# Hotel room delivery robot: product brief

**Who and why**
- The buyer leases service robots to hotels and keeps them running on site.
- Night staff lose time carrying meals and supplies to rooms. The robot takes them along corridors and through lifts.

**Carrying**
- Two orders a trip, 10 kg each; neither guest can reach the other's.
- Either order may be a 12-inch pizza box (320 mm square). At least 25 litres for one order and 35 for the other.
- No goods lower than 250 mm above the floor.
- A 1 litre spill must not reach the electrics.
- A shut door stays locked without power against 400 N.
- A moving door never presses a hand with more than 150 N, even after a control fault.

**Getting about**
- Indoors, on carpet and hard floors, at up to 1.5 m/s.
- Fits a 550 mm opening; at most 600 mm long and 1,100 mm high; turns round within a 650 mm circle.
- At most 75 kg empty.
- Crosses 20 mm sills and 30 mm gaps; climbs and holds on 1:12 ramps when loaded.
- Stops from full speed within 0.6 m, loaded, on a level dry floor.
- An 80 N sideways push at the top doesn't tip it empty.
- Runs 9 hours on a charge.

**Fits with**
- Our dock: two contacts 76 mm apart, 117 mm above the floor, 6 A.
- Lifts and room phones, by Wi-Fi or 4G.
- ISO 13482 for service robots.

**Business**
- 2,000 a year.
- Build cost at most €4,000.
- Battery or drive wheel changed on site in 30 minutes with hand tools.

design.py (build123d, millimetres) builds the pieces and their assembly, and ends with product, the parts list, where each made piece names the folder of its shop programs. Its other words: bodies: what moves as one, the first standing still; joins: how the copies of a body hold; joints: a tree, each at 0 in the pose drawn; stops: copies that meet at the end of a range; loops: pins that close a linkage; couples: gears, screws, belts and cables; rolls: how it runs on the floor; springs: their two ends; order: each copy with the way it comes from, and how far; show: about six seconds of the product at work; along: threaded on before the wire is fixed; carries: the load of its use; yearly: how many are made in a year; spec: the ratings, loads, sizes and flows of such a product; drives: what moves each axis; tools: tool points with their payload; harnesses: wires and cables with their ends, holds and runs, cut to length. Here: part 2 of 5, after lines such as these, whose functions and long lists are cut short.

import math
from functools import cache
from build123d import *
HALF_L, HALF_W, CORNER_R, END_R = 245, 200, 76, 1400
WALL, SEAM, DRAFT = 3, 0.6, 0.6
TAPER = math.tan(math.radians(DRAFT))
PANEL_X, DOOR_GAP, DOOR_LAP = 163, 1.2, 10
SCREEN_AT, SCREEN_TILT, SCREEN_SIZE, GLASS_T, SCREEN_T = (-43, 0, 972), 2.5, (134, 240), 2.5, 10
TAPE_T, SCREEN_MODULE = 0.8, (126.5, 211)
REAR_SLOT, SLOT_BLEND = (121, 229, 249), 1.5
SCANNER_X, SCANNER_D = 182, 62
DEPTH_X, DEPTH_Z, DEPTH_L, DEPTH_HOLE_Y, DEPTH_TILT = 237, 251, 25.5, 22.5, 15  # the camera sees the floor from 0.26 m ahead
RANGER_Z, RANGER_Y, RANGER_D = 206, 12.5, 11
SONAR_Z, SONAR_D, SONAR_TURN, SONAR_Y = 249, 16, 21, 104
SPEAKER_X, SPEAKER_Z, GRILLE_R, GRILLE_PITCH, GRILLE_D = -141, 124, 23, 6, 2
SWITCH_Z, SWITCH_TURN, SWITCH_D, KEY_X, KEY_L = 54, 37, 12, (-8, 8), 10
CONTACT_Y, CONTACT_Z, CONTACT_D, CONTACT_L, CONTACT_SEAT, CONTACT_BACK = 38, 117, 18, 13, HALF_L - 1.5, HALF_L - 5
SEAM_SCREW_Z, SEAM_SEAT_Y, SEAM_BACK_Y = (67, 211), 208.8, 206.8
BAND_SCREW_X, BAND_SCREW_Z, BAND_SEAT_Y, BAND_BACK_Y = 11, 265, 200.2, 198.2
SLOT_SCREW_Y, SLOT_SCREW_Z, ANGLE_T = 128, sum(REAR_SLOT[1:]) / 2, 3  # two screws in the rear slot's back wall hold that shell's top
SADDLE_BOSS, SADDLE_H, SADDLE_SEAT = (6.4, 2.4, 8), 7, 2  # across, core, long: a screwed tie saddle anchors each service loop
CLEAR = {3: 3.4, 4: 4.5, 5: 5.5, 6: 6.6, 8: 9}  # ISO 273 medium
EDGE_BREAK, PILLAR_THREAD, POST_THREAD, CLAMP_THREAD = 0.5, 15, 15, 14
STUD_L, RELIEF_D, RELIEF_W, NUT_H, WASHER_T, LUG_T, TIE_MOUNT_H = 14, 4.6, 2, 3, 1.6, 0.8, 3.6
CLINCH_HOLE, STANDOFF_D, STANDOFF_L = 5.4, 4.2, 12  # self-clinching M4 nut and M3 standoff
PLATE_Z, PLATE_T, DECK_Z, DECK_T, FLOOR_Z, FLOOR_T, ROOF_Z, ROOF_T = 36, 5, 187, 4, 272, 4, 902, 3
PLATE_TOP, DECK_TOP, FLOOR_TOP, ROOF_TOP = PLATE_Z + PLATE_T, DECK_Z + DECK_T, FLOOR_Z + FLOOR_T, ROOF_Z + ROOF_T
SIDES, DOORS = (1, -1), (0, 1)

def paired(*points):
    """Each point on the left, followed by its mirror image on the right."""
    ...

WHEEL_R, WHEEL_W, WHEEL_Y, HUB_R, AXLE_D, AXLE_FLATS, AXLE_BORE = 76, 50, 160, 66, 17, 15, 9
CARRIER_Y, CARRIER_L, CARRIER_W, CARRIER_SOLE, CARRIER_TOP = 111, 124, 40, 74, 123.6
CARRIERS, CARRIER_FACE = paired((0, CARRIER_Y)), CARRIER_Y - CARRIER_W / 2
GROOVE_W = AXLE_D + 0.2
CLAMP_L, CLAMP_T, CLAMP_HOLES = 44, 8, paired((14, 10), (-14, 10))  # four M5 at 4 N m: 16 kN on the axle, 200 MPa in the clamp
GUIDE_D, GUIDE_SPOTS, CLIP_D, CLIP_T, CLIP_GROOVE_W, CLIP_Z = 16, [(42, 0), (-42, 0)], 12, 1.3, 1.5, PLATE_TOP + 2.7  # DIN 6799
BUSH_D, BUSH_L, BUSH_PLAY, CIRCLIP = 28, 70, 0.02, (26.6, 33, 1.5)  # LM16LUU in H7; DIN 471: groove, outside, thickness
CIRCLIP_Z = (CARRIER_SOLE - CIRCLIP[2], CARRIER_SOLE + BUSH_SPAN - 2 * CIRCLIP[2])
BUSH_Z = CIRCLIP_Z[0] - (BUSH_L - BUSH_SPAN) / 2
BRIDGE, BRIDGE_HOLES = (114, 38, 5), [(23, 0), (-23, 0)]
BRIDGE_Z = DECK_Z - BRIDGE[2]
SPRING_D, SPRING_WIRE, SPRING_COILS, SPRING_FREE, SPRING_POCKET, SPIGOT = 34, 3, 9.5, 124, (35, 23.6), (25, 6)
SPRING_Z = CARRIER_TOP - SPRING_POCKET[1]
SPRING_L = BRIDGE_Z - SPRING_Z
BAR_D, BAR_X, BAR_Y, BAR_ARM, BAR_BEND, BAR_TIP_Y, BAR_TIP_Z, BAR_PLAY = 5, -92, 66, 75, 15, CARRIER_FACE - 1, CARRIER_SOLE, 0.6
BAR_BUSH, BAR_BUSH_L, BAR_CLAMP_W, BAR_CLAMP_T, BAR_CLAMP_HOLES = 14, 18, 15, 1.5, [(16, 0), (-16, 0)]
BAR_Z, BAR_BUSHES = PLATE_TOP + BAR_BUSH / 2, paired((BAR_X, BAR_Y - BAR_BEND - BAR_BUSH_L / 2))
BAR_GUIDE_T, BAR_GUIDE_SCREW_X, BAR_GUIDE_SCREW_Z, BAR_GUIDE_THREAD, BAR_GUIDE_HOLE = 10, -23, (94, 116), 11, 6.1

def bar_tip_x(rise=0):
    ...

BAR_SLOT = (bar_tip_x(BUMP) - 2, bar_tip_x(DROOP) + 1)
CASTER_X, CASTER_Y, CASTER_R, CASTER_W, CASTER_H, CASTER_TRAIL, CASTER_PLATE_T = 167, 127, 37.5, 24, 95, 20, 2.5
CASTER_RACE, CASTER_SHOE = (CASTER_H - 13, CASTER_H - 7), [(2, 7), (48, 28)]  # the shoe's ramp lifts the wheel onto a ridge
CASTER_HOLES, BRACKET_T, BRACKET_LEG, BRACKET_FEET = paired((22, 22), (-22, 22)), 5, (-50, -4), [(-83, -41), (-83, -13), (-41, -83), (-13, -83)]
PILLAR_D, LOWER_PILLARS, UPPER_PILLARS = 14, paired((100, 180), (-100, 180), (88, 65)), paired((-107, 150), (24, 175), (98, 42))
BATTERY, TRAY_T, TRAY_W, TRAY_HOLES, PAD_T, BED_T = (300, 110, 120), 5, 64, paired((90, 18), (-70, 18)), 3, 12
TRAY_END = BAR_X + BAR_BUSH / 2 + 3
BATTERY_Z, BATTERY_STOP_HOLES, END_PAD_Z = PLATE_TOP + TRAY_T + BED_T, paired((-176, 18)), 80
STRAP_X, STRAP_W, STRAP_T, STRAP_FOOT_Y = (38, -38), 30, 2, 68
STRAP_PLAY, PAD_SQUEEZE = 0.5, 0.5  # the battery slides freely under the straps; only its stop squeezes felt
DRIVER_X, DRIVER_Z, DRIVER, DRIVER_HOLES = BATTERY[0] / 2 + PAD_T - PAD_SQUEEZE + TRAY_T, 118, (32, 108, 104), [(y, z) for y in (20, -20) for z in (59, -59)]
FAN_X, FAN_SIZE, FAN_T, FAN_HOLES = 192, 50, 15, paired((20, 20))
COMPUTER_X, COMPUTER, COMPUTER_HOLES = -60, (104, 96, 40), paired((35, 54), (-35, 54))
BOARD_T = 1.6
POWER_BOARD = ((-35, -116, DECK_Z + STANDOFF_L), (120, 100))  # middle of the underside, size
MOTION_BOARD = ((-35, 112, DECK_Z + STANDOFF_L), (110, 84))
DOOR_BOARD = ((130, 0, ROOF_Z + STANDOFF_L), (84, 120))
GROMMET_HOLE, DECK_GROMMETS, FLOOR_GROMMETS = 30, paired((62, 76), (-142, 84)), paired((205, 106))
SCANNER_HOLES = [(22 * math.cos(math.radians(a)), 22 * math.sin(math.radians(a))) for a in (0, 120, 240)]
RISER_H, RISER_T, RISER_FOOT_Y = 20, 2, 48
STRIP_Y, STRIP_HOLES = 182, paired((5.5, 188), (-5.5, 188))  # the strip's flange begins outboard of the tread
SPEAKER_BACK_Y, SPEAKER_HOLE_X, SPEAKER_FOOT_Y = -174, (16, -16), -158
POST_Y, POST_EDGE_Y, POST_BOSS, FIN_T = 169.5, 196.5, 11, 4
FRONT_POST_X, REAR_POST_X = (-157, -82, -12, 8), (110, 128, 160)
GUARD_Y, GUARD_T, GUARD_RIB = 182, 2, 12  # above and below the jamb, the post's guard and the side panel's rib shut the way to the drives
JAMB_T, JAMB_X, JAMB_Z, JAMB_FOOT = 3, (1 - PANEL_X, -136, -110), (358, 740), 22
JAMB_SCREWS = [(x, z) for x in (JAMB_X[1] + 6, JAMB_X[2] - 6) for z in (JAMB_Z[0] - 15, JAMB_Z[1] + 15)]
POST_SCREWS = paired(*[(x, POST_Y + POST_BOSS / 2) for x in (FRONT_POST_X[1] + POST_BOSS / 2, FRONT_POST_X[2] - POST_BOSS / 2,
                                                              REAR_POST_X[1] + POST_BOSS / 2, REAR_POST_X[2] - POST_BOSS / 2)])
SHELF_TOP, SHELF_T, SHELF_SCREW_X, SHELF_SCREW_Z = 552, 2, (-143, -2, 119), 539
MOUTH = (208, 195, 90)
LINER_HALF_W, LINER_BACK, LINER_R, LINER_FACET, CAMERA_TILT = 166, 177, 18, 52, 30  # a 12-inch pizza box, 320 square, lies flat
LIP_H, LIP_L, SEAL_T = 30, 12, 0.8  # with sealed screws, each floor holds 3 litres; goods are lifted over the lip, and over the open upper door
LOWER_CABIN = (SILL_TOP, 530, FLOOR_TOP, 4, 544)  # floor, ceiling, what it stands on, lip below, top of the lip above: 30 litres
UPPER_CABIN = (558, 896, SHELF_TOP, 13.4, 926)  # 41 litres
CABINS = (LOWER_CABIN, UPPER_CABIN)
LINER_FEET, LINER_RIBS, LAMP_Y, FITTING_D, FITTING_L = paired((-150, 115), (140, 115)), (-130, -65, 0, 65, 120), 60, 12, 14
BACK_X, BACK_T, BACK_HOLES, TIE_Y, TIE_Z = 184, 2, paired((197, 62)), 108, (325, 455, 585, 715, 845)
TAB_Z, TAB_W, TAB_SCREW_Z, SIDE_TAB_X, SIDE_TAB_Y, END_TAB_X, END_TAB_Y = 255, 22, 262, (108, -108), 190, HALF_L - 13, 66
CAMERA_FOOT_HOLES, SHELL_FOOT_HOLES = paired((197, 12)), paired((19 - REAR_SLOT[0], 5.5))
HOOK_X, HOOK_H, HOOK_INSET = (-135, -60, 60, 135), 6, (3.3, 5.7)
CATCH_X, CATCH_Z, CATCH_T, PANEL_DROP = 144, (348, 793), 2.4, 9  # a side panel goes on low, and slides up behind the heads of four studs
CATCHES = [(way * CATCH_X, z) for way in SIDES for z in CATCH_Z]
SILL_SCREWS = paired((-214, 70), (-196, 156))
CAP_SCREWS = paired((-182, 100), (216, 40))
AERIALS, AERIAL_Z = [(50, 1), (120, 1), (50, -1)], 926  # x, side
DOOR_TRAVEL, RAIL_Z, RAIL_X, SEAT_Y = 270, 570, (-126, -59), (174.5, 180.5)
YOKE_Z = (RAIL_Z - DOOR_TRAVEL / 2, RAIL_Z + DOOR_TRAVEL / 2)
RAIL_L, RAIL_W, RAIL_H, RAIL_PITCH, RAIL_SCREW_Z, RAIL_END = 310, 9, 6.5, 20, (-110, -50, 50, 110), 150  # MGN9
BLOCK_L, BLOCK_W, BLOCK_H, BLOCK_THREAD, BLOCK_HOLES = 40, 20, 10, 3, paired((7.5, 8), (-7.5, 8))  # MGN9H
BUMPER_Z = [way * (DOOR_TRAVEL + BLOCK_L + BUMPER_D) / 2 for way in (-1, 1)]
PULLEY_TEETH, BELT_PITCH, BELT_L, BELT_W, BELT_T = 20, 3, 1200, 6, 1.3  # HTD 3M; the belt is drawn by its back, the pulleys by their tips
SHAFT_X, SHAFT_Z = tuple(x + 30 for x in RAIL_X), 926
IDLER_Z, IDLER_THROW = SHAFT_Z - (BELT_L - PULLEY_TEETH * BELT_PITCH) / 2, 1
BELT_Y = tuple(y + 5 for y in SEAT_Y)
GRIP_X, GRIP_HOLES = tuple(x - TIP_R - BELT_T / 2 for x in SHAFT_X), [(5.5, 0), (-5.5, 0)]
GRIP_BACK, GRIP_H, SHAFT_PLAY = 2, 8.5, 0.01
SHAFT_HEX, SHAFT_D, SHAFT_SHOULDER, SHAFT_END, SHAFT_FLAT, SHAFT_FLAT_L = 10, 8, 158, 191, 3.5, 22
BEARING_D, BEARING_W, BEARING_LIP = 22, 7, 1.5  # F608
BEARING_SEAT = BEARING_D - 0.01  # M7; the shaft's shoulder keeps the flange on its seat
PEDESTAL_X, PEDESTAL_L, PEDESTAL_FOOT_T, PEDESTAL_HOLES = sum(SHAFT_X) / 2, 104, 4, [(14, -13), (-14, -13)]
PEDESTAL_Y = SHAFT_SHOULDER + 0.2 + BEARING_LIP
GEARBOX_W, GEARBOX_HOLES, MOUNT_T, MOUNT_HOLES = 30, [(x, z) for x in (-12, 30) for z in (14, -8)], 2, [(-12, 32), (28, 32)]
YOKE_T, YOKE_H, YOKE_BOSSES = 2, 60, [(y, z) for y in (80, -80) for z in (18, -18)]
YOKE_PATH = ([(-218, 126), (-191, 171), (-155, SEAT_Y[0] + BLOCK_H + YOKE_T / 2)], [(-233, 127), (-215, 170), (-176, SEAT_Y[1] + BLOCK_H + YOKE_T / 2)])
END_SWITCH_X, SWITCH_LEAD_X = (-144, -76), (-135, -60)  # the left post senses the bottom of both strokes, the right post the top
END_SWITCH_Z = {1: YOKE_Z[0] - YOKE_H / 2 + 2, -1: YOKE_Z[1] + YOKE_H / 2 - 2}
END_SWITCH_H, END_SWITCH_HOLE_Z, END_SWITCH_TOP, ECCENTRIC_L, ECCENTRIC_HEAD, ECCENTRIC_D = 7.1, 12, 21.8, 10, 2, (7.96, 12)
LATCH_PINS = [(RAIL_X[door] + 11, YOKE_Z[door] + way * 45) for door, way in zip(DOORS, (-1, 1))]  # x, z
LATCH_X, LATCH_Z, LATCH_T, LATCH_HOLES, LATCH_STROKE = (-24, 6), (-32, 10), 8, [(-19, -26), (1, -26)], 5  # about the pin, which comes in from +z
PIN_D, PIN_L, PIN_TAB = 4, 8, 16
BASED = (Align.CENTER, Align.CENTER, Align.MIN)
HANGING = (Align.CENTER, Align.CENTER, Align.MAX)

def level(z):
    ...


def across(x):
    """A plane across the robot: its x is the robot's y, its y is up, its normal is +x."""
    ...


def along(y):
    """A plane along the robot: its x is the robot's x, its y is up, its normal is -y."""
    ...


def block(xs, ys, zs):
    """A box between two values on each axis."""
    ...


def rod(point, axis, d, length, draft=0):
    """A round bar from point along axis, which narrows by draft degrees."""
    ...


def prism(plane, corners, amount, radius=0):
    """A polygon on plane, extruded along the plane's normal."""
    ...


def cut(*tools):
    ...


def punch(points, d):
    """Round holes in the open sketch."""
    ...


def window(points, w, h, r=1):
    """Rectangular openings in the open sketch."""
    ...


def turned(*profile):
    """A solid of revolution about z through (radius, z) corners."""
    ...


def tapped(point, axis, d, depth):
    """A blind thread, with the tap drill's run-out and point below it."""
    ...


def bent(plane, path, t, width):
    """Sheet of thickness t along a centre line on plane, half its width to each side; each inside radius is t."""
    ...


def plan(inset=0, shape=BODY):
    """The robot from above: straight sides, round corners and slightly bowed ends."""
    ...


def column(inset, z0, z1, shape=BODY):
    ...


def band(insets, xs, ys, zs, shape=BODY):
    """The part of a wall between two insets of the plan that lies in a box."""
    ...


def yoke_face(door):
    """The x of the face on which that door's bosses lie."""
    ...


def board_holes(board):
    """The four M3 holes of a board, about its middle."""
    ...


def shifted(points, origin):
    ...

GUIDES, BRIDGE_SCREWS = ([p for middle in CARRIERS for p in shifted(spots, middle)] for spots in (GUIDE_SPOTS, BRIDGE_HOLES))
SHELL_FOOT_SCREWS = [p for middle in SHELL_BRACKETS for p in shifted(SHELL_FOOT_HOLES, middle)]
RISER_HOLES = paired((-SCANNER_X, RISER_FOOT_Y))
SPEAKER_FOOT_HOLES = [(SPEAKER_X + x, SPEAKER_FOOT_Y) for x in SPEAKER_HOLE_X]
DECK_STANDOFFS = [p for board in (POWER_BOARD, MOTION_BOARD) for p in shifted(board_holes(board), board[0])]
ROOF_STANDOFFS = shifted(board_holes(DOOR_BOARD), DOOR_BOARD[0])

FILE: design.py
def make_wheel_carrier():
    """The axle's upper flat lies in the groove, under the spring's pocket and between the two bushes. It has the bar guide's holes for either side."""
    width = (-CARRIER_W / 2, CARRIER_W / 2)
    with BuildPart() as carrier:
        add(block((-CARRIER_L / 2, CARRIER_L / 2), width, (CARRIER_SOLE, CARRIER_TOP)))
        cut(*[rod((x, y, 0), (0, 0, 1), BUSH_D, DECK_Z) for x, y in GUIDE_SPOTS])
        chamfer(carrier.edges().filter_by(GeomType.CIRCLE).group_by(Axis.Z)[-1], EDGE_BREAK)
        cut(block((-GROOVE_W / 2, GROOVE_W / 2), width, (0, WHEEL_R + AXLE_FLATS / 2)), rod((0, 0, SPRING_Z), (0, 0, 1), *SPRING_POCKET))
        cut(*[tapped((x, y, CARRIER_SOLE), (0, 0, 1), 5, CLAMP_THREAD) for x, y in CLAMP_HOLES])
        cut(*[tapped((way * BAR_GUIDE_SCREW_X, width[0], z), (0, 1, 0), 5, BAR_GUIDE_THREAD) for way in SIDES for z in BAR_GUIDE_SCREW_Z])
    return carrier.part


def make_axle_clamp():
    with BuildPart() as clamp:
        with BuildSketch():
            RectangleRounded(CLAMP_L, CARRIER_W - 1, 4)
            punch(CLAMP_HOLES, CLEAR[5] + 0.3)
        extrude(amount=CLAMP_T)
    return clamp.part


def make_guide_post():
    """Ground shafting, tapped M6 at both ends; the ring in its groove keeps the strut together before it is fitted."""
    with BuildPart() as guide:
        add(pillar(GUIDE_D, BRIDGE_Z - PLATE_TOP))
        cut(Pos(0, 0, CLIP_Z - PLATE_TOP) * tube(GUIDE_D + 2, CLIP_D, CLIP_GROOVE_W))
    return guide.part


def make_spring_bridge():
    """Ties the tops of two posts together and takes the spring's force, so the deck goes on and comes off without load."""
    with BuildPart() as bridge:
        with BuildSketch():
            RectangleRounded(*BRIDGE[:2], 10)
            punch([(0, 0), *GUIDE_SPOTS], CLEAR[6])
            punch(BRIDGE_HOLES, 5)
        extrude(amount=BRIDGE[2])
    return bridge.part


def make_anti_roll_bar():
    half = [(BAR_X, BAR_Y, BAR_Z), (bar_tip_x(), BAR_Y, BAR_TIP_Z), (bar_tip_x(), BAR_TIP_Y, BAR_TIP_Z)]
    with BuildPart() as bar:
        with BuildLine() as path:
            FilletPolyline(*[(x, -y, z) for x, y, z in half[::-1]], *half, radius=BAR_BEND)
        with BuildSketch(Plane(half[-1], z_dir=(0, 1, 0))):
            Circle(BAR_D / 2)
        sweep(path=path.wire())
    return bar.part


def make_bar_guide():
    """Hangs on the carrier's inboard face; the bar's end slides in its slot."""
    (back, front), rim = BAR_SLOT, BAR_D / 2 + 6
    with BuildPart() as guide:
        with BuildSketch(along(BAR_GUIDE_T / 2)) as outline:
            Polygon((back - rim, BAR_TIP_Z - rim), (front + rim - 2, BAR_TIP_Z - rim), (front + rim - 2, CARRIER_TOP), (back, CARRIER_TOP), (back - rim, BAR_TIP_Z + rim), align=None)
            fillet(outline.vertices(), 6)
            with Locations(((back + front) / 2, BAR_TIP_Z)):
                SlotCenterToCenter(front - back, BAR_D + BAR_PLAY, mode=Mode.SUBTRACT)
            punch([(BAR_GUIDE_SCREW_X, z) for z in BAR_GUIDE_SCREW_Z], BAR_GUIDE_HOLE)
        extrude(amount=BAR_GUIDE_T)
    return guide.part


def bar_clamp_path():
    """The clamp's centre line from the tip of one foot to its shoulder."""
    t, leg = BAR_CLAMP_T, (BAR_BUSH + BAR_CLAMP_T) / 2
    return [(BAR_CLAMP_HOLES[0][0] + 6, t / 2), (leg, t / 2), (leg, BAR_BUSH + t / 2)]


def make_bar_clamp():
    half = bar_clamp_path()
    with BuildPart() as clamp:
        add(bent(along(0), [(-x, z) for x, z in half] + half[::-1], BAR_CLAMP_T, BAR_CLAMP_W))
        cut(*[rod((x, y, 0), (0, 0, 1), CLEAR[4], BAR_CLAMP_T) for x, y in BAR_CLAMP_HOLES])
    return clamp.part


def make_spring_spigot():
    """Screwed under the bridge, inside the spring's upper end."""
    r, length, c = SPIGOT[0] / 2, SPIGOT[1], 2 * EDGE_BREAK
    with BuildPart() as spigot:
        add(turned((3, 0), (r, 0), (r, length - c), (r - c, length), (3, length)))
    return spigot.part


def pillar(d, length):
    with BuildPart() as part:
        Cylinder(d / 2, length, align=BASED)
        chamfer(part.edges().filter_by(GeomType.CIRCLE), EDGE_BREAK)
        cut(tapped((0, 0, 0), (0, 0, 1), 6, PILLAR_THREAD), tapped((0, 0, length), (0, 0, -1), 6, PILLAR_THREAD))
    return part.part


def make_lower_pillar():
    return pillar(PILLAR_D, DECK_Z - PLATE_TOP)


def make_upper_pillar():
    return pillar(PILLAR_D, FLOOR_Z - DECK_TOP)


def make_battery_tray():
    """The battery slides in from the door end, under the straps and up to the upright, which carries the wheel driver."""
    x, z = DRIVER_X - TRAY_T / 2, PLATE_TOP + TRAY_T / 2
    with BuildPart() as tray:
        add(bent(along(0), [(TRAY_END, z), (x, z), (x, DECK_Z - 2)], TRAY_T, TRAY_W))
        cut(*[rod((x, y, PLATE_TOP), (0, 0, 1), 5, TRAY_T) for x, y in TRAY_HOLES])
        cut(*[rod((DRIVER_X, y, DRIVER_Z + z), (-1, 0, 0), 4, TRAY_T) for y, z in DRIVER_HOLES])
    return tray.part


def make_battery_stop():
    """Pushed up to the battery and screwed down; its wide holes take up the pack's tolerance."""
    x, z = TRAY_T / 2 - DRIVER_X, PLATE_TOP + TRAY_T / 2
    with BuildPart() as stop:
        add(bent(along(0), [(x, END_PAD_Z + 17), (x, z), (x - 33, z)], TRAY_T, TRAY_W))
        cut(*[rod((x, y, PLATE_TOP), (0, 0, 1), CLEAR[6], TRAY_T) for x, y in BATTERY_STOP_HOLES])
    return stop.part


def make_battery_pad():
    with BuildPart() as pad:
        Box(BATTERY[0] / 2 - 5 - TRAY_END, TRAY_W, BED_T, align=BASED)
    return pad.part


def make_felt_pad():
    with BuildPart() as pad:
        Box(STRAP_W, TRAY_W, PAD_T, align=BASED)
    return pad.part


def strap_path():
    """The strap's centre line from the tip of its left foot to its shoulder."""
    y, foot, top = BATTERY[1] / 2 + 0.3 + STRAP_T / 2, PLATE_TOP + STRAP_T / 2, BATTERY_Z + BATTERY[2] + STRAP_PLAY + PAD_T + STRAP_T / 2
    return [(STRAP_FOOT_Y + 9, foot), (y, foot), (y, top)]


def make_battery_strap():
    half = strap_path()
    with BuildPart() as strap:
        add(bent(across(0), [(-y, z) for y, z in half] + half[::-1], STRAP_T, STRAP_W))
        cut(*[rod((0, side * STRAP_FOOT_Y, PLATE_TOP), (0, 0, 1), CLEAR[6], STRAP_T) for side in SIDES])
    return strap.part


def make_sensor_deck():
    """Behind the seam it reaches to 3 from the shell, so no lead can drop into a wheel bay."""
    half = [(216, 36), (160, 36), (114, 100), (114, 190), (-15, 190), (-15, 203.5), (-70, 202), (-120, 198.5), (-168, 192.5), (-168, 62), (-214, 62)]
    middle, y = DECK_Z + DECK_T / 2, SEAM_BACK_Y - DECK_T / 2
    with BuildPart() as deck:
        add(prism(level(DECK_Z), half + [(x, -y) for x, y in half[::-1]], DECK_T, 3))
        add([bent(across(0), [(side * 188, middle), (side * y, middle), (side * y, SEAM_SCREW_Z[1] + 7.5)], DECK_T, TAB_W) for side in SIDES])
        with BuildSketch(level(DECK_Z)):
            for points, d in ((LOWER_PILLARS + UPPER_PILLARS, CLEAR[6]), (BRIDGE_SCREWS, CLEAR[5] + 0.3), (CARRIERS + GUIDES, 13), (DECK_GROMMETS, GROMMET_HOLE), (DECK_STANDOFFS, STANDOFF_D),
                              (STRIP_HOLES, CLEAR[4]), (shifted(SCANNER_HOLES, (SCANNER_X, 0)), CLEAR[3]),
                              (RISER_HOLES + SPEAKER_FOOT_HOLES + shifted(COMPUTER_HOLES, (COMPUTER_X, 0)), 4)):
                with Locations(*points):
                    Circle(d / 2)
        extrude(amount=DECK_T, mode=Mode.SUBTRACT)
        cut(*[rod((0, side * SEAM_BACK_Y, SEAM_SCREW_Z[1]), (0, -side, 0), 4, DECK_T) for side in SIDES])
    return deck.part


def make_seam_strip():
    """Hangs outside the left wheel and takes the lower seam screw."""
    y, z = SEAM_BACK_Y - DECK_T / 2, DECK_Z - DECK_T / 2
    with BuildPart() as strip:
        add(bent(across(0), [(STRIP_Y, z), (y, z), (y, PLATE_Z)], DECK_T, TAB_W))
        cut(*[rod((x, y, DECK_Z), (0, 0, -1), 4, DECK_T) for x, y in STRIP_HOLES[::2]])
        cut(rod((0, SEAM_BACK_Y, SEAM_SCREW_Z[0]), (0, -1, 0), 4, DECK_T))
    return strip.part


def make_scanner_riser():
    half = [(RISER_FOOT_Y + 8, RISER_T / 2), (35, RISER_T / 2), (35, RISER_H - RISER_T / 2)]
    with BuildPart() as riser:
        add(bent(across(0), [(-y, z) for y, z in half] + half[::-1], RISER_T, 58))
        cut(*[rod((x, y, RISER_H), (0, 0, -1), CLEAR[3], RISER_T) for x, y in SCANNER_HOLES])
        cut(*[rod((0, side * RISER_FOOT_Y, 0), (0, 0, 1), CLEAR[5], RISER_T) for side in SIDES])
    return riser.part


def make_speaker_bracket():
    t = RISER_T
    with BuildPart() as bracket:
        add(bent(across(0), [(SPEAKER_BACK_Y + t / 2, SPEAKER_Z - 10), (SPEAKER_BACK_Y + t / 2, DECK_Z - t / 2), (SPEAKER_FOOT_Y + 8, DECK_Z - t / 2)], t, 48))
        for x in SPEAKER_HOLE_X:
            cut(rod((x, SPEAKER_BACK_Y, SPEAKER_Z), (0, 1, 0), CLEAR[3], t), rod((x, SPEAKER_FOOT_Y, DECK_Z), (0, 0, -1), CLEAR[4], t))
    return bracket.part


def make_charging_contact():
    """The head stands outside the shell; the M6 stud takes a nut, the ring terminal and a second nut."""
    r, c = CONTACT_D / 2, EDGE_BREAK
    with BuildPart() as contact:
        add(turned((0, -STUD_L), (2.3, -STUD_L), (3, 0.7 - STUD_L), (3, -RELIEF_W), (RELIEF_D / 2, -RELIEF_W), (RELIEF_D / 2, 0), (r, 0), (r, CONTACT_L - c), (r - c, CONTACT_L), (0, CONTACT_L)))
    return contact.part


# ---- Body frame and cabins

def make_body_deck():
    t, middle = FLOOR_T, FLOOR_Z + FLOOR_T / 2

    def tab(plane, face, width):
        way = math.copysign(1, face)
        return bent(plane, [(face - way * 25, middle), (face - way * t / 2, middle), (face - way * t / 2, TAB_Z)], t, width)

    with BuildPart() as deck:
        with BuildSketch(level(FLOOR_Z)):
            add(plan(HALF_W - SIDE_TAB_Y + 3))
            window(paired(*[(x, SIDE_TAB_Y - 2 * t + 18) for x in SIDE_TAB_X]), TAB_W + 2 * t, 40)
            window(paired((END_TAB_X - 2 * t + 18, END_TAB_Y)), 40, TAB_W + 2 * t)
        extrude(amount=t)
        for side in SIDES:
            add([tab(across(x), side * SIDE_TAB_Y, TAB_W) for x in SIDE_TAB_X])
            add([tab(across(BAND_SCREW_X), side * BAND_BACK_Y, 16), tab(along(side * END_TAB_Y), END_TAB_X, TAB_W)])
        with BuildSketch(level(FLOOR_Z)):
            for points, d in ((UPPER_PILLARS, CLEAR[6]), (POST_SCREWS, CLEAR[5]), (FLOOR_GROMMETS, GROMMET_HOLE),
                              (LINER_FEET + SILL_SCREWS + BACK_HOLES + CAMERA_FOOT_HOLES + SHELL_FOOT_SCREWS, 4)):
                with Locations(*points):
                    Circle(d / 2)
        extrude(amount=t, mode=Mode.SUBTRACT)
        for side in SIDES:
            cut(*[rod((x, side * SIDE_TAB_Y, TAB_SCREW_Z), (0, -side, 0), 4, t) for x in SIDE_TAB_X], rod((END_TAB_X, side * END_TAB_Y, TAB_SCREW_Z), (-1, 0, 0), 4, t),
                rod((BAND_SCREW_X, side * BAND_BACK_Y, BAND_SCREW_Z), (0, -side, 0), 3, t))
    return deck.part


DEPTH_PLACE = Pos(DEPTH_X, 0, DEPTH_Z) * Rot(0, DEPTH_TILT, 0) * Pos(-DEPTH_L, 0)


def make_camera_bracket():
    """Hangs under the body deck, and tilts the depth camera toward the floor."""
    t, z = ANGLE_T, FLOOR_Z - ANGLE_T / 2
    tip = (DEPTH_PLACE * Pos(-t / 2, 0, -8)).position
    knee = tip.X + (z - tip.Z) * math.tan(math.radians(DEPTH_TILT))
    with BuildPart() as bracket:
        add(bent(along(0), [(CAMERA_FOOT_HOLES[0][0] - 7, z), (knee, z), (tip.X, tip.Z)], t, 56))
        cut(*[DEPTH_PLACE * rod((1, side * DEPTH_HOLE_Y, 0), (-1, 0, 0), CLEAR[3], t + 2) for side in SIDES])
        cut(*[rod((x, y, FLOOR_Z), (0, 0, -1), CLEAR[4], t) for x, y in CAMERA_FOOT_HOLES])
    return bracket.part


def make_shell_bracket():
    """Hangs under the body deck, behind the rear slot's back wall."""
    t, face, z = ANGLE_T, WALL - REAR_SLOT[0], FLOOR_Z - ANGLE_T / 2
    with BuildPart() as bracket:
        add(bent(along(0), [(face + t / 2, SLOT_SCREW_Z - 7), (face + t / 2, z), (SHELL_FOOT_HOLES[0][0] + 7, z)], t, TAB_W))
        cut(rod((face, 0, SLOT_SCREW_Z), (1, 0, 0), 4, t), *[rod((x, y, FLOOR_Z), (0, 0, -1), CLEAR[4], t) for x, y in SHELL_FOOT_HOLES])
    return bracket.part


def door_post_section():
    """A finger guard, two stepped seats for the rails, two screw bosses, a flange behind the side panel and a fin for the shelf."""
    (front, step, back, fin), y = FRONT_POST_X, POST_Y
    web = SEAT_Y[1] - (SEAT_Y[0] - y)
    return [(front, y), (step + POST_BOSS, y), (step + POST_BOSS, web), (back - POST_BOSS, web), (back - POST_BOSS, y), (fin, y), (fin, y + FIN_T), (back, y + FIN_T),
            (back, POST_EDGE_Y), (back - 3, POST_EDGE_Y), (back - 3, SEAT_Y[1]), (step, SEAT_Y[1]), (step, SEAT_Y[0]),
            (front + GUARD_T, SEAT_Y[0]), (front + GUARD_T, GUARD_Y), (front, GUARD_Y)]


def end_post_section():
    (fin, front, back), y = REAR_POST_X, POST_Y
    return [(fin, y), (back, y), (back, POST_EDGE_Y), (back - FIN_T, POST_EDGE_Y), (back - FIN_T, y + POST_BOSS), (back - POST_BOSS, y + POST_BOSS), (back - POST_BOSS, SEAT_Y[0]),
            (front + POST_BOSS, SEAT_Y[0]), (front + POST_BOSS, y + POST_BOSS), (front, y + POST_BOSS), (front, y + FIN_T), (fin, y + FIN_T)]


def post_ports(section, side):
    xs = [x for x, _ in section]
    return [(x, y) for x, y in POST_SCREWS if min(xs) < x < max(xs) and y * side > 0]


def post(section, side, cross_holes):
    """An extruded upright, tapped M5 at both ends; cross_holes are x, z and diameter."""
    with BuildPart() as part:
        add(prism(level(FLOOR_TOP), [(x, side * y) for x, y in section][::side], ROOF_Z - FLOOR_TOP))
        for x, y in post_ports(section, side):
            cut(tapped((x, y, FLOOR_TOP), (0, 0, 1), 5, POST_THREAD), tapped((x, y, ROOF_Z), (0, 0, -1), 5, POST_THREAD))
        cut(*[rod((x, side * POST_Y, z), (0, side, 0), d, POST_BOSS) for x, z, d in cross_holes])
    return part.part


# The upper door's latch is the lower one upside down
LATCH_PLACES = [Pos(x, SEAT_Y[door] + LATCH_T / 2, z) * Rot(180 * door, 0, 0) for door, (x, z) in enumerate(LATCH_PINS)]
LATCH_SCREWS = [(place * Pos(x, 0, z)).position for place in LATCH_PLACES for x, z in LATCH_HOLES]


def door_post_holes(side):
    rails = [(x, RAIL_Z + z, 3) for x in RAIL_X for z in (*RAIL_SCREW_Z, *BUMPER_Z)]
    switches = [(x, END_SWITCH_Z[side] + END_SWITCH_HOLE_Z, 3) for x in END_SWITCH_X]
    idlers = [(x - IDLER_THROW, IDLER_Z, 4) for x in SHAFT_X]
    latches = [(x, z, 4) for x, _, z in LATCH_SCREWS if side > 0]
    return rails + switches + idlers + latches + [(x, SHELF_SCREW_Z, CLEAR[4]) for x in SHELF_SCREW_X[:2]] + [(x, z, 4) for x, z in CATCHES + JAMB_SCREWS if x < 0]


def make_left_door_post():
    return post(door_post_section(), 1, door_post_holes(1))


def make_right_door_post():
    return post(door_post_section(), -1, door_post_holes(-1))


def make_door_jamb():
    """Drawn on the left: a bridge over both yokes, on two feet. Upside down it fits the right."""
    t, (edge, near, far), (low, high) = JAMB_T, JAMB_X, JAMB_Z
    foot, top = SEAT_Y[0] + t / 2, HALF_W - WALL - t / 2
    with BuildPart() as jamb:
        add(bent(across((near + far) / 2), [(foot, low - JAMB_FOOT), (foot, low - t / 2), (top, low - t / 2), (top, high + t / 2), (foot, high + t / 2), (foot, high + JAMB_FOOT)], t, far - near))
        add([block((edge, near - t), (top - t / 2, top + t / 2), (low - t, high + t)), block((edge, far), (top - t / 2, top + t / 2), (low + 2 * t, high - 2 * t))])
        cut(*[rod((x, SEAT_Y[0], z), (0, 1, 0), CLEAR[4] + 0.3, t) for x, z in JAMB_SCREWS])
    return jamb.part


END_POST_HOLES = [(x, height, d) for x, z, d in [(SHELF_SCREW_X[2], SHELF_SCREW_Z, CLEAR[4]), *[(CATCH_X, z, 4) for z in CATCH_Z]] for height in (z, FLOOR_TOP + ROOF_Z - z)]


def make_end_post():
    """It has every hole from both ends, so the right post is the left one upside down."""
    return post(end_post_section(), 1, END_POST_HOLES)


def make_shelf():
    t, z, half_l = SHELF_T, SHELF_TOP - SHELF_T / 2, 168
    y = POST_Y - t / 2
    with BuildPart() as shelf:
        add(bent(across(0), [(-y, SHELF_SCREW_Z - 8), (-y, z), (y, z), (y, SHELF_SCREW_Z - 8)], t, 2 * half_l - 12))
        add(bent(along(0), [(-half_l, z - 14), (-half_l, z), (half_l, z), (half_l, z - 14)], t, 2 * y - 12))
        cut(*[rod((x, y, SHELF_TOP), (0, 0, -1), CLINCH_HOLE, t) for x, y in LINER_FEET])
        cut(*[rod((x, side * POST_Y, SHELF_SCREW_Z), (0, -side, 0), CLINCH_HOLE, t) for x in SHELF_SCREW_X for side in SIDES])
    return shelf.part


def motor_place(door):
    """The lower door's motor points toward the doors, the upper door's away from them."""
    return Pos(SHAFT_X[door], 0, SHAFT_Z) * Rot(0, 0, 180 * (1 - door))


PEDESTAL_SCREWS = paired(*shifted(PEDESTAL_HOLES, (PEDESTAL_X, PEDESTAL_Y)))
MOUNT_SCREWS = [tuple((motor_place(door) * Pos(x, y)).position)[:2] for door in DOORS for x, y in MOUNT_HOLES]

def make_top_frame():
    with BuildPart() as frame:
        with BuildSketch(level(ROOF_Z)):
            add(plan(HOOK_INSET[1] + 0.3))
            window([(-PANEL_X - 40, 0)], 100, 2 * HALF_W)
            add(plan(WALL + 1, MOUTH))
            window(paired(*[(x, y + 15.5) for x, y in zip(SHAFT_X, BELT_Y)]), 25, 40, 2)
            for points, d in ((POST_SCREWS, CLEAR[5]), (FLOOR_GROMMETS, GROMMET_HOLE), (BACK_HOLES, CLEAR[4]), (CAP_SCREWS, CLEAR[6]),
                              (PEDESTAL_SCREWS + MOUNT_SCREWS, CLINCH_HOLE), (ROOF_STANDOFFS, STANDOFF_D)):
                punch(points, d)
            window(paired(*[(x, y + 20) for x, y in zip(SWITCH_LEAD_X, SEAT_Y)]), 9, 40, 2)
        extrude(amount=ROOF_T)
    return frame.part


def facet_spot(cabin, y):
    """The middle of the slope at the top of a cabin's back wall, and the way into the cabin."""
    tilt = math.radians(CAMERA_TILT)
    ceiling = cabin[1] - (LINER_BACK + MOUTH[0]) * TAPER
    return Vector(LINER_BACK - LINER_FACET / 2 * math.tan(tilt), y, ceiling - LINER_FACET / 2), Vector(-math.cos(tilt), 0, -math.sin(tilt))


def make_back_plate():
    """Braces the frame across, and carries the two trunks on tie bridges."""
    t, x = BACK_T, BACK_X + BACK_T / 2
    low, high = FLOOR_TOP + t / 2, ROOF_Z - t / 2
    with BuildPart() as plate:
        add(bent(along(0), [(x + 21, low), (x, low), (x, high), (x + 21, high)], t, 160))
        with BuildSketch(across(BACK_X)), Locations((0, (low + high) / 2)):
            RectangleRounded(2 * TIE_Y + 70, high - low - 8, 6)
        extrude(amount=t)
        with BuildSketch(across(BACK_X)):
            with Locations(*[(side * TIE_Y, z) for side in SIDES for z in TIE_Z]), GridLocations(9, 1, 2, 1):
                SlotOverall(8, 3, rotation=90)
            with Locations(*[(-LAMP_Y / 2, facet_spot(cabin, 0)[0].Z + 8) for cabin in CABINS]):
                RectangleRounded(LAMP_Y + 36, 34, 10)
        extrude(amount=t, mode=Mode.SUBTRACT)
        for x, y in BACK_HOLES:
            cut(rod((x, y, FLOOR_TOP), (0, 0, 1), CLEAR[5], t), rod((x, y, ROOF_Z), (0, 0, -1), CLINCH_HOLE, t))
    return plate.part


def cabin_room(cabin, grow):
    """The cabin narrows toward its back wall, whose top slopes for the camera and the lamp."""
    floor, ceiling = cabin[:2]
    point, inward = facet_spot(cabin, 0)
    with BuildPart() as room:
        with BuildSketch(across(-MOUTH[0] - 2)), Locations((0, (floor + ceiling) / 2)):
            RectangleRounded(2 * (LINER_HALF_W + grow), ceiling - floor + 2 * grow, LINER_R + grow)
        extrude(amount=MOUTH[0] + 2 + LINER_BACK + grow, taper=DRAFT)
        split(bisect_by=Plane(point - inward * grow, z_dir=inward))
    return room.part


def cabin_floor(cabin, x):
    return cabin[0] + (x + MOUTH[0] + 2) * TAPER


def liner_drillings(cabin):
    holes = [(facet_spot(cabin, y)[0], -facet_spot(cabin, y)[1], FITTING_D) for y in (0, -LAMP_Y)]
    reach = [(Vector(x, y, cabin[1] + WALL), Vector(0, 0, -1), FITTING_D) for x, y in CAP_SCREWS if x < 0]
    return holes + (reach if cabin == UPPER_CABIN else [])


def liner_moulding(cabin):
    """A slide forms the ribs and feet under the floor; lips at the mouth hide the shelf and the door drives."""
    floor, ceiling, seat, below, above = cabin
    with BuildPart() as liner:
        add(cabin_room(cabin, WALL))
        add(column(0, floor - 20, above, MOUTH) + block((0, 250), (-250, 250), (floor - 20, above)), mode=Mode.INTERSECT)
        add(band((0, WALL), (-250, 0), (-LINER_HALF_W - 1.5, LINER_HALF_W + 1.5), (floor - below, above), MOUTH))
        for x in LINER_RIBS:
            add(prism(along(140), [(x - 0.75, seat), (x + 0.75, seat), (x + 0.9, cabin_floor(cabin, x)), (x - 0.9, cabin_floor(cabin, x))], 280))
        add([rod((x, y, seat), (0, 0, 1), 8.5, cabin_floor(cabin, x) - seat - 1, -1) for x, y in LINER_FEET])
        cut(cabin_room(cabin, 0), *[rod((x, y, seat), (0, 0, 1), CLEAR[4] + 0.3, 20) for x, y in LINER_FEET])
    return liner.part


def drilled_liner(cabin):
    with BuildPart() as liner:
        add(liner_moulding(cabin))
        cut(*[rod(point - way, way, d, WALL + 2.5) for point, way, d in liner_drillings(cabin)])
    return liner.part


def make_lower_liner():
    return drilled_liner(LOWER_CABIN)


def make_upper_liner():
    return drilled_liner(UPPER_CABIN)


def make_cabin_lip():
    """Cemented into a cabin's mouth by its flange: it keeps loads off the doors, and spills out of the base."""
    floor, flange = LOWER_CABIN[0], 2.6
    mouth = column(0, floor - 1, floor + LIP_H, MOUTH)
    with BuildPart() as hollow:
        with BuildSketch(across(-MOUTH[0])), Locations((0, floor + flange + LIP_H)):
            RectangleRounded(2 * (LINER_HALF_W - flange), 2 * LIP_H, LINER_R - flange)
        extrude(amount=50, taper=-DRAFT)
        add(column(WALL, floor, floor + 2 * LIP_H, MOUTH), mode=Mode.INTERSECT)
    with BuildPart() as lip:
        add(cabin_room(LOWER_CABIN, 0))
        add(mouth, mode=Mode.INTERSECT)
        cut(Pos(LIP_L, 0) * mouth, hollow.part)
        split(bisect_by=Plane((-MOUTH[0] - 2, 0, floor + LIP_H), z_dir=(-TAPER, 0, -1)))
    return lip.part


# ---- Door drives

def door_yoke(door):
    """A steel bow behind the door that ties its two carriages together; a tab on its left arm takes the latch's pin."""
    half = [*YOKE_PATH[door], (GRIP_X[door] + 11, YOKE_PATH[door][-1][1])]
    y, pin_x, pin_z = SEAT_Y[door] + BLOCK_H, LATCH_PINS[door][0], LATCH_PINS[door][1] - YOKE_Z[door]
    with BuildPart() as yoke:
        add(bent(Plane.XY, half[::-1] + [(x, -y) for x, y in half], YOKE_T, YOKE_H))
        with BuildSketch(along(y + YOKE_T)):
            SlotCenterPoint((pin_x, pin_z / 2), (pin_x, pin_z), PIN_TAB)
            punch([(pin_x, pin_z)], 5)
        extrude(amount=YOKE_T)
        cut(*[rod((yoke_face(door), y, z), (1, 0, 0), CLEAR[3] + 0.4, YOKE_T) for y, z in YOKE_BOSSES])
        for x, z in shifted(BLOCK_HOLES, (RAIL_X[door], 0)) + shifted(GRIP_HOLES, (GRIP_X[door], 0)):
            cut(*[rod((x, side * y, z), (0, side, 0), CLEAR[3], YOKE_T) for side in SIDES])
    return yoke.part


def make_lower_yoke():
    return door_yoke(0)


def make_upper_yoke():
    return door_yoke(1)


def make_belt_grip():
    """Its back (z = 0) lies on the yoke; the belt's teeth sit in the grooves of one wall."""
    with BuildPart() as grip:
        with BuildSketch():
            RectangleRounded(18, 22, 2)
        extrude(amount=GRIP_BACK, taper=1)
        with BuildSketch():
            with Locations((0.5, 0)):
                Rectangle(6, 20)
            SlotCenterToCenter(2 * GRIP_HOLES[0][0], 6)
        extrude(amount=GRIP_H, taper=DRAFT)
        add(prism(along(12), [(-BELT_T / 2, GRIP_BACK), (BELT_T / 2, GRIP_BACK), (BELT_T / 2 + 0.08, GRIP_H), (-BELT_T / 2 - 0.08, GRIP_H)], 24), mode=Mode.SUBTRACT)
        cut(*[rod((BELT_T / 2 + 0.3, (k - 2.5) * BELT_PITCH, GRIP_BACK), (0, 0, 1), 1.7, GRIP_H, -DRAFT) for k in range(6)])
        cut(*[rod((x, y, 0), (0, 0, 1), 2.3, GRIP_H) for x, y in GRIP_HOLES])
    return grip.part


def make_cross_shaft():
    """Hexagon bar through the gearmotor, with a journal and a set screw's flat at each end."""
    r = (SHAFT_D - SHAFT_PLAY) / 2
    with BuildPart() as shaft:
        with BuildSketch():
            RegularPolygon(SHAFT_HEX / 2, 6, major_radius=False)
        extrude(amount=SHAFT_SHOULDER, both=True)
        add(turned((0, -SHAFT_END), (r - EDGE_BREAK, -SHAFT_END), (r, EDGE_BREAK - SHAFT_END), (r, SHAFT_END - EDGE_BREAK), (r - EDGE_BREAK, SHAFT_END), (0, SHAFT_END)))
        cut(*[block((-5, 5), (-5, -SHAFT_FLAT), (side * (SHAFT_END - SHAFT_FLAT_L), side * SHAFT_END)) for side in SIDES])
    return shaft.part


def pedestal_section():
    wall, top = BEARING_W - BEARING_LIP, SHAFT_Z - ROOF_TOP + 17
    return [(-21, 0), (wall, 0), (wall, top), (0, top), (0, PEDESTAL_FOOT_T), (-21, PEDESTAL_FOOT_T)]


def make_bearing_pedestal():
    with BuildPart() as pedestal:
        add(prism(across(-PEDESTAL_L / 2), pedestal_section(), PEDESTAL_L))
        cut(*[rod((x - PEDESTAL_X, 0, SHAFT_Z - ROOF_TOP), (0, 1, 0), BEARING_SEAT, BEARING_W) for x in SHAFT_X])
        chamfer(pedestal.edges().filter_by(GeomType.CIRCLE).group_by(Axis.Y)[0], EDGE_BREAK)
        cut(*[rod((x, y, 0), (0, 0, 1), CLEAR[4], PEDESTAL_FOOT_T) for x, y in PEDESTAL_HOLES])
    return pedestal.part


def make_motor_mount():
    t, y, foot = MOUNT_T, GEARBOX_W / 2, ROOF_TOP - SHAFT_Z
    with BuildPart() as mount:
        add(bent(across(9), [(y + t / 2, 21), (y + t / 2, foot + t / 2), (y + 25, foot + t / 2)], t, 58))
        cut(rod((0, y, 0), (0, 1, 0), 18, t), *[rod((x, y, z), (0, 1, 0), CLEAR[4], t) for x, z in GEARBOX_HOLES])
        cut(*[rod((x, y, foot), (0, 0, 1), CLEAR[5], t) for x, y in MOUNT_HOLES])
    return mount.part


def make_idler_eccentric():
    """Turned by its knurled head to tension the belt, then clamped by its screw."""
    (pin, head), top = ECCENTRIC_D, ECCENTRIC_L + ECCENTRIC_HEAD
    with BuildPart() as eccentric:
        add(turned((0, 0), (pin / 2 - 0.3, 0), (pin / 2, 0.3), (pin / 2, ECCENTRIC_L), (head / 2, ECCENTRIC_L), (head / 2, top), (0, top)))
        cut(rod((-IDLER_THROW, 0, 0), (0, 0, 1), 4.2, top))
    return eccentric.part


def bare_board(board):
    with BuildPart() as part:
        with BuildSketch():
            Rectangle(*board[1])
            punch(board_holes(board), 3.2)
        extrude(amount=BOARD_T)
    return part.part


def make_power_board():
    return bare_board(POWER_BOARD)


def make_motion_board():
    return bare_board(MOTION_BOARD)


def make_door_board():
    return bare_board(DOOR_BOARD)


# ---- Bought units, by their outside sizes

PLUGS = {"XT60": (14, 6.6, 8), "MR30": (12, 6, 6), "JST XH 7": (20.2, 6, 5), "JST XH 3": (10.2, 6, 5), "JST XH 2": (7.8, 6, 5), "JST PH 4": (10.2, 4.9, 4.5),
         "JST PH 2": (6.2, 4.9, 4.5), "JST VH 2": (8.4, 9, 7), "USB-A": (13, 6, 12), "USB-C": (9, 3.4, 6.5), "RJ45": (12, 6.9, 13),
         "JST XH 4": (12.7, 6, 5), "JST PH 3": (8.2, 4.9, 4.5), "JST SH 4": (5.3, 3.1, 2.5), "JST SH 3": (4.3, 3.1, 2.5), "U.FL": (3.2, 3.2, 0.8)}  # mouth and depth of each socket
# Sockets: plug, middle of the mouth on the unit, way out, way of the pin row
COMPUTER_SOCKETS = {"power": ("JST VH 2", (52, -38, 27), (1, 0, 0), (0, 1, 0)), "camera": ("USB-A", (52, -12, 28), (1, 0, 0), (0, 1, 0)),
                    "network": ("RJ45", (52, 13, 27), (1, 0, 0), (0, 1, 0)), "motion": ("JST XH 3", (52, 37, 27), (1, 0, 0), (0, 1, 0)),
                    "front scanner": ("JST PH 4", (52, 0, 10), (1, 0, 0), (0, 1, 0)), "rear scanner": ("JST PH 4", (-52, 25, 27), (-1, 0, 0), (0, 1, 0)),
                    "speaker": ("JST PH 2", (-52, -34, 20), (-1, 0, 0), (0, 1, 0))}
DRIVER_SOCKETS = {"power": ("XT60", (22, -54, 38), (0, -1, 0), (0, 0, 1)), "bus": ("JST XH 4", (22, 54, 38), (0, 1, 0), (0, 0, 1)),
                  "release": ("JST PH 2", (9, -54, 40), (0, -1, 0), (0, 0, 1)),
                  **{f"{use} {side}": (plug, (x, side * 54, z), (0, side, 0), (0, 0, 1)) for side in SIDES
                     for use, plug, x, z in (("phases", "MR30", 10, -4), ("encoder", "JST XH 7", 10, 18), ("brake", "JST XH 2", 22, 6))}}
BATTERY_SOCKETS = {"power": ("XT60", (-110, -55, 71), (0, -1, 0), (1, 0, 0)), "bus": ("JST XH 3", (-110, 55, 71), (0, 1, 0), (1, 0, 0))}
SCREEN_SOCKETS = {"power": ("JST XH 2", (58, -45, -15), (1, 0, 0), (0, 1, 0)), "network": ("RJ45", (58, 88, -15), (1, 0, 0), (0, 1, 0)),
                  "camera 0": ("USB-A", (58, 64, -15), (1, 0, 0), (0, 1, 0)), "camera 1": ("USB-A", (58, 40, -15), (1, 0, 0), (0, 1, 0)),
                  **{f"aerial {k}": ("U.FL", (20 + x / 4, side * 90, -23), (0, 0, -1), (1, 0, 0)) for k, (x, side) in enumerate(AERIALS, 1)}}
DEPTH_SOCKETS = {"data": ("USB-C", (0, -37, -4), (-1, 0, 0), (0, 1, 0))}
SCANNER_SOCKETS = {"data": ("JST PH 4", (-SCANNER_D / 2, 0, 9), (-1, 0, 0), (0, 1, 0))}
RANGER_SOCKETS = {"data": ("JST PH 3", (7, 21, 0), (0, 1, 0), (0, 0, 1))}
STOP_SOCKETS = {"contacts": ("JST XH 4", (0, 0, -32), (0, 0, -1), (1, 0, 0))}
CAMERA_SOCKETS, CLIFF_SOCKETS = ({"data": (plug, (0, 0, -FITTING_L), (0, 0, -1), (0, 1, 0))} for plug in ("JST SH 4", "JST SH 3"))


def cut_sockets(sockets):
    for plug, mouth, out, row in sockets.values():
        with Locations(Plane(mouth, x_dir=row, z_dir=out).location):
            Box(*PLUGS[plug], align=HANGING, mode=Mode.SUBTRACT)


def make_motor_stator():
    """The hub motor's hollow axle with its flats, its two bearings, its wound core and its brake; z points outboard."""
    end, r, bore = CARRIER_Y - CARRIER_W / 2 - WHEEL_Y, AXLE_D / 2, AXLE_BORE / 2
    with BuildPart() as stator:
        add(turned((bore, end), (r, end), (r, -21), (17.5, -21), (17.5, -12), (12, -12), (12, -3), (40, -3), (40, -14), (57, -14), (57, 14), (40, 14), (40, 3),
                   (38, 3), (38, 16), (26, 16), (26, 3), (12, 3), (12, 11), (17.5, 11), (17.5, 20), (0, 20), (0, 0), (bore, 0)))
        cut(*[block((-r, r), (side * AXLE_FLATS / 2, side * r), (end, end + CARRIER_W + 2)) for side in SIDES])
    return stator.part


def make_motor_rotor():
    with BuildPart() as rotor:
        add(turned((9, -24), (26, -24), (30, -22), (HUB_R, -22), (HUB_R, 22), (60, 22), (56, 21), (30, 21), (26, 23), (0, 23), (0, 20.05), (17.53, 20.05), (17.53, 11), (22, 11),
                   (24, 17), (57.6, 17), (57.6, -17), (24, -17), (22, -12), (17.53, -12), (17.53, -21.05), (9, -21.05)))
        with Locations((0, 0, -22)), PolarLocations(61, 6):
            Cylinder(3.5, 2, align=HANGING)
    return rotor.part


def make_tyre():
    with BuildPart() as tyre:
        Cylinder(WHEEL_R, WHEEL_W)
        fillet(tyre.edges().filter_by(GeomType.CIRCLE), 9)
        Cylinder(HUB_R, WHEEL_W, mode=Mode.SUBTRACT)
        cut(*[turned((WHEEL_R - 2, z - 1), (WHEEL_R + 1, z - 1), (WHEEL_R + 1, z + 1), (WHEEL_R - 2, z + 1)) for z in (-9, -3, 3, 9)])
    return tyre.part


def make_caster_plate():
    under, (low, high) = CASTER_H - CASTER_PLATE_T, CASTER_RACE
    with BuildPart() as plate:
        with BuildSketch(level(under)):
            RectangleRounded(58, 58, 6)
            punch(CASTER_HOLES, CLEAR[5])
        extrude(amount=CASTER_PLATE_T)
        add(turned((0, low - 2), (9, low - 2), (9, low), (6, low), (6, high), (20, high), (20, under), (0, under)))
    return plate.part


def make_caster_fork():
    (low, high), (heel, toe), cheek = CASTER_RACE, CASTER_SHOE, CASTER_W / 2 + 2.7
    leg = [(-CASTER_TRAIL - 10, CASTER_R - 8), (-CASTER_TRAIL + 7, CASTER_R - 8), (14, low - 4), (14, high - 2), (-18, high - 2), (-CASTER_TRAIL - 10, CASTER_R + 8)]
    with BuildPart() as fork:
        add(turned((6.03, low + 0.03), (22, low + 0.03), (22, high - 0.02), (6.03, high - 0.02)))
        add([prism(along(y), leg, 2.5, 4) for y in (cheek, 2.5 - cheek)])
        add(rod((-CASTER_TRAIL, -17, CASTER_R), (0, 1, 0), 8, 34))
        add(prism(along(cheek), [heel, toe, (toe[0], toe[1] + 4), (-12, CASTER_R + 20), (-16, CASTER_R - 6)], 2 * cheek)
            - rod((-CASTER_TRAIL, -CASTER_W / 2 - 0.2, CASTER_R), (0, 1, 0), 2 * CASTER_R + 6, CASTER_W + 0.4))
    return fork.part


def make_caster_wheel():
    with BuildPart() as wheel:
        Cylinder(CASTER_R, CASTER_W)
        fillet(wheel.edges().filter_by(GeomType.CIRCLE), 5)
        Cylinder(4.03, CASTER_W, mode=Mode.SUBTRACT)
    return wheel.part


def tube(outside, bore, length):
    with BuildPart() as part:
        Cylinder(outside / 2, length, align=BASED)
        Cylinder(bore / 2, length, align=BASED, mode=Mode.SUBTRACT)
    return part.part


def make_suspension_spring():
    return tube(SPRING_D, SPRING_D - 2 * SPRING_WIRE, SPRING_L)


def make_linear_bush():
    groove, _, t = CIRCLIP
    with BuildPart() as bush:
        add(tube(BUSH_D - BUSH_PLAY, GUIDE_D + 2 * BUSH_PLAY, BUSH_L))
        cut(*[Pos(0, 0, z - BUSH_Z) * tube(BUSH_D, groove, t) for z in CIRCLIP_Z])
    return bush.part


def open_ring(bore, outside, t, gap):
    """A retaining ring whose gap looks along +x."""
    with BuildPart() as ring:
        add(tube(outside, bore, t))
        cut(block((0, outside), (-gap / 2, gap / 2), (0, t)))
    return ring.part


def make_bar_bush():
    """Its clamp lies between its two flanges."""
    t = BAR_CLAMP_T
    with BuildPart() as bush:
        with BuildSketch(along(BAR_BUSH_L / 2)), Locations((0, BAR_BUSH / 2)):
            RectangleRounded(BAR_BUSH, BAR_BUSH, t)
        extrude(amount=BAR_BUSH_L)
        add([block((-BAR_BUSH / 2 - t, BAR_BUSH / 2 + t), (side * BAR_CLAMP_W / 2, side * BAR_BUSH_L / 2), (0, BAR_BUSH + t)) for side in SIDES])
        cut(rod((0, -BAR_BUSH_L / 2, BAR_BUSH / 2), (0, 1, 0), BAR_D + 0.06, BAR_BUSH_L))
    return bush.part


def make_grommet(t):
    r = GROMMET_HOLE / 2
    return turned((r - 2, -2), (r + 2.5, -2), (r + 2.5, 0), (r, 0), (r, t), (r + 2.5, t), (r + 2.5, t + 2), (r - 2, t + 2))


def make_tie_mount():
    """The cable lies along x, and the tie passes under the bridge."""
    with BuildPart() as mount:
        Box(13, 13, 1.2, align=BASED)
        Box(6.4, 5, TIE_MOUNT_H, align=BASED)
        cut(block((-1.7, 1.7), (-3, 3), (1.2, 2.6)))
    return mount.part


def make_tie_saddle():
    """The cable lies along x, over the screw's head; the tie passes through both cheeks."""
    with BuildPart() as saddle:
        Box(9.5, 14, SADDLE_H, align=BASED)
        cut(rod((0, 0, 0), (0, 0, 1), 3.2, SADDLE_H), rod((0, 0, SADDLE_SEAT), (0, 0, 1), 6.2, SADDLE_H), block((-2, 2), (-7, 7), (SADDLE_H - 2.5, SADDLE_H - 1.1)))
    return saddle.part


def make_battery():
    with BuildPart() as battery:
        Box(*BATTERY, align=BASED)
        fillet(battery.edges(), 4)
        add(bent(level(85), [(-BATTERY[0] / 2 - x, y) for x, y in ((-1, -42), (20, -42), (20, 42), (-1, 42))], 2, 20))  # pull handle
        cut_sockets(BATTERY_SOCKETS)
    return battery.part


def make_wheel_driver():
    deep, wide, high = DRIVER
    with BuildPart() as driver:
        add([block((0, deep), (-wide / 2, wide / 2), (-high / 2, high / 2)), block((0, 3), (-30, 30), (-65, 65))])
        cut(*[rod((0, y, z), (1, 0, 0), CLEAR[4], 3) for y, z in DRIVER_HOLES])
        cut(*[block((deep - 5, deep), (y - 2.5, y + 2.5), (-high / 2, high / 2)) for y in range(-36, 37, 8)])
        cut_sockets(DRIVER_SOCKETS)
    return driver.part


def make_computer():
    long, wide, high = COMPUTER
    with BuildPart() as computer:
        Box(*COMPUTER, align=BASED)
        Box(long - 18, wide + 24, 2, align=BASED)
        cut(*[rod((x, y, 0), (0, 0, 1), CLEAR[4], 2) for x, y in COMPUTER_HOLES])
        cut(*[block((-long / 2, long / 2), (y - 2.5, y + 2.5), (high - 5, high)) for y in range(-40, 41, 8)])
        cut_sockets(COMPUTER_SOCKETS)
    return computer.part


def make_fan():
    with BuildPart() as fan:
        with BuildSketch():
            RectangleRounded(FAN_SIZE, FAN_SIZE, 4)
            punch([(0, 0)], FAN_SIZE - 3)
            Circle(11)
            with PolarLocations(17, 7):
                Rectangle(15, 1.5, rotation=20)
            punch(FAN_HOLES, CLEAR[4])
        extrude(amount=FAN_T)
    return fan.part


def make_scanner():
    with BuildPart() as scanner:
        add(turned((0, 0), (SCANNER_D / 2, 0), (SCANNER_D / 2, 18), (27, 19), (26, 34), (24, 36), (0, 36)))
        cut(*[rod((x, y, 0), (0, 0, 1), 3, 7) for x, y in SCANNER_HOLES])
        cut_sockets(SCANNER_SOCKETS)
    return scanner.part


def make_depth_camera():
    with BuildPart() as camera:
        with BuildSketch(across(0)):
            SlotOverall(90, 25)
        extrude(amount=DEPTH_L)
        cut(*[rod((0, side * DEPTH_HOLE_Y, 0), (1, 0, 0), 3, 6) for side in SIDES], *[rod((DEPTH_L - 0.5, y, 0), (1, 0, 0), 9, 1) for y in (-30, -8, 20, 32)])
        cut_sockets(DEPTH_SOCKETS)
    return camera.part


def make_speaker():
    with BuildPart() as speaker:
        with BuildSketch():
            RectangleRounded(50, 50, 6)
        extrude(amount=21)
        cut(turned((0, 17), (8, 16), (21, 21), (0, 21)), *[rod((x, 0, 0), (0, 0, 1), 3, 7) for x in SPEAKER_HOLE_X])
    return speaker.part


def snap_barrel(hole, wall=WALL, length=FITTING_L):
    """The body of a snap-in fitting: two sprung arms catch behind the wall."""
    r, catch = hole / 2 - 0.05, -wall - 0.05
    with BuildPart() as barrel:
        Cylinder(r, length, align=HANGING)
        for side in SIDES:
            cut(block((side * (r - 1.7), side * r), (-2, 2), (1 - length, catch + 1)))
            add(prism(along(1.5), [(side * x, z) for x, z in ((r - 1, 1 - length), (r - 0.25, 1 - length), (r - 0.25, catch - 2.5), (r + 0.45, catch), (r - 1, catch))], 3))
    return barrel.part


def make_sonar():
    with BuildPart() as sonar:
        add([snap_barrel(SONAR_D), turned((0, 0), (9.5, 0), (9, 1.5), (7, 1.5), (6.5, 0.5), (0, 0.5))])
    return sonar.part


def make_ranger():
    with BuildPart() as ranger:
        add(block((WALL, 11), (-21, 21), (-8, 8)))
        add(Pos(HALF_L, 0) * column(WALL, -8, 8), mode=Mode.INTERSECT)
        add([rod((0, side * RANGER_Y, 0), (1, 0, 0), RANGER_D - 0.4, 5) for side in SIDES])
        cut_sockets(RANGER_SOCKETS)
    return ranger.part


def make_stop_switch():
    with BuildPart() as switch:
        add(turned((0, -32), (9.5, -32), (9.5, -14), (11, -14), (11, 0), (19, 0), (18, 3), (5.05, 3), (5.05, 0), (6.55, 0), (6.55, -6), (0, -6)))
        cut_sockets(STOP_SOCKETS)
    return switch.part


def make_stop_knob():
    return turned((0, -2), (6.5, -2), (6.5, 0), (5, 0), (5, 8), (15, 8), (15, 13), (12, 15.5), (6, 16.5), (0, 16.7))


def make_stop_nut():
    return tube(29, 22, 6)


def make_power_switch():
    """An oval bezel that lies on the shell's corner, with two keys: one switches the robot on, the other frees its wheels. z points outward."""
    with BuildPart() as switch:
        with BuildSketch(level(-3)):
            SlotOverall(36, 18)
        extrude(amount=6)
        add(rod((0, -20, -CORNER_R), (0, 1, 0), 2 * CORNER_R + 2.4, 40), mode=Mode.INTERSECT)
        add([rod((x, 0, -1), (0, 0, 1), 11, 2.6) for x in KEY_X])
        cut(rod((0, -20, -CORNER_R), (0, 1, 0), 2 * CORNER_R, 40))
        add([Pos(x, 0, -0.3) * snap_barrel(SWITCH_D, WALL + 0.35, KEY_L).rotate(Axis.Z, 90) for x in KEY_X])
    return switch.part


def make_touchscreen():
    """The glass is at z = 0; the computer lies in the hump under its high edge."""
    with BuildPart() as screen:
        with BuildSketch():
            RectangleRounded(*SCREEN_SIZE, 3)
        extrude(amount=-GLASS_T)
        Box(*SCREEN_MODULE, SCREEN_T, align=HANGING)
        add(block((20, 58), (-100, 100), (-23, -GLASS_T)))
        cut_sockets(SCREEN_SOCKETS)
    return screen.part


def make_screen_tape():
    with BuildPart() as tape:
        with BuildSketch(level(-GLASS_T)):
            RectangleRounded(*SCREEN_SIZE, 3)
            window([(0, 0)], *[size + 1.5 for size in SCREEN_MODULE])
        extrude(amount=-TAPE_T)
    return tape.part


def make_aerial():
    with BuildPart() as aerial:
        Box(45, 14, 0.6, align=BASED)
    return aerial.part
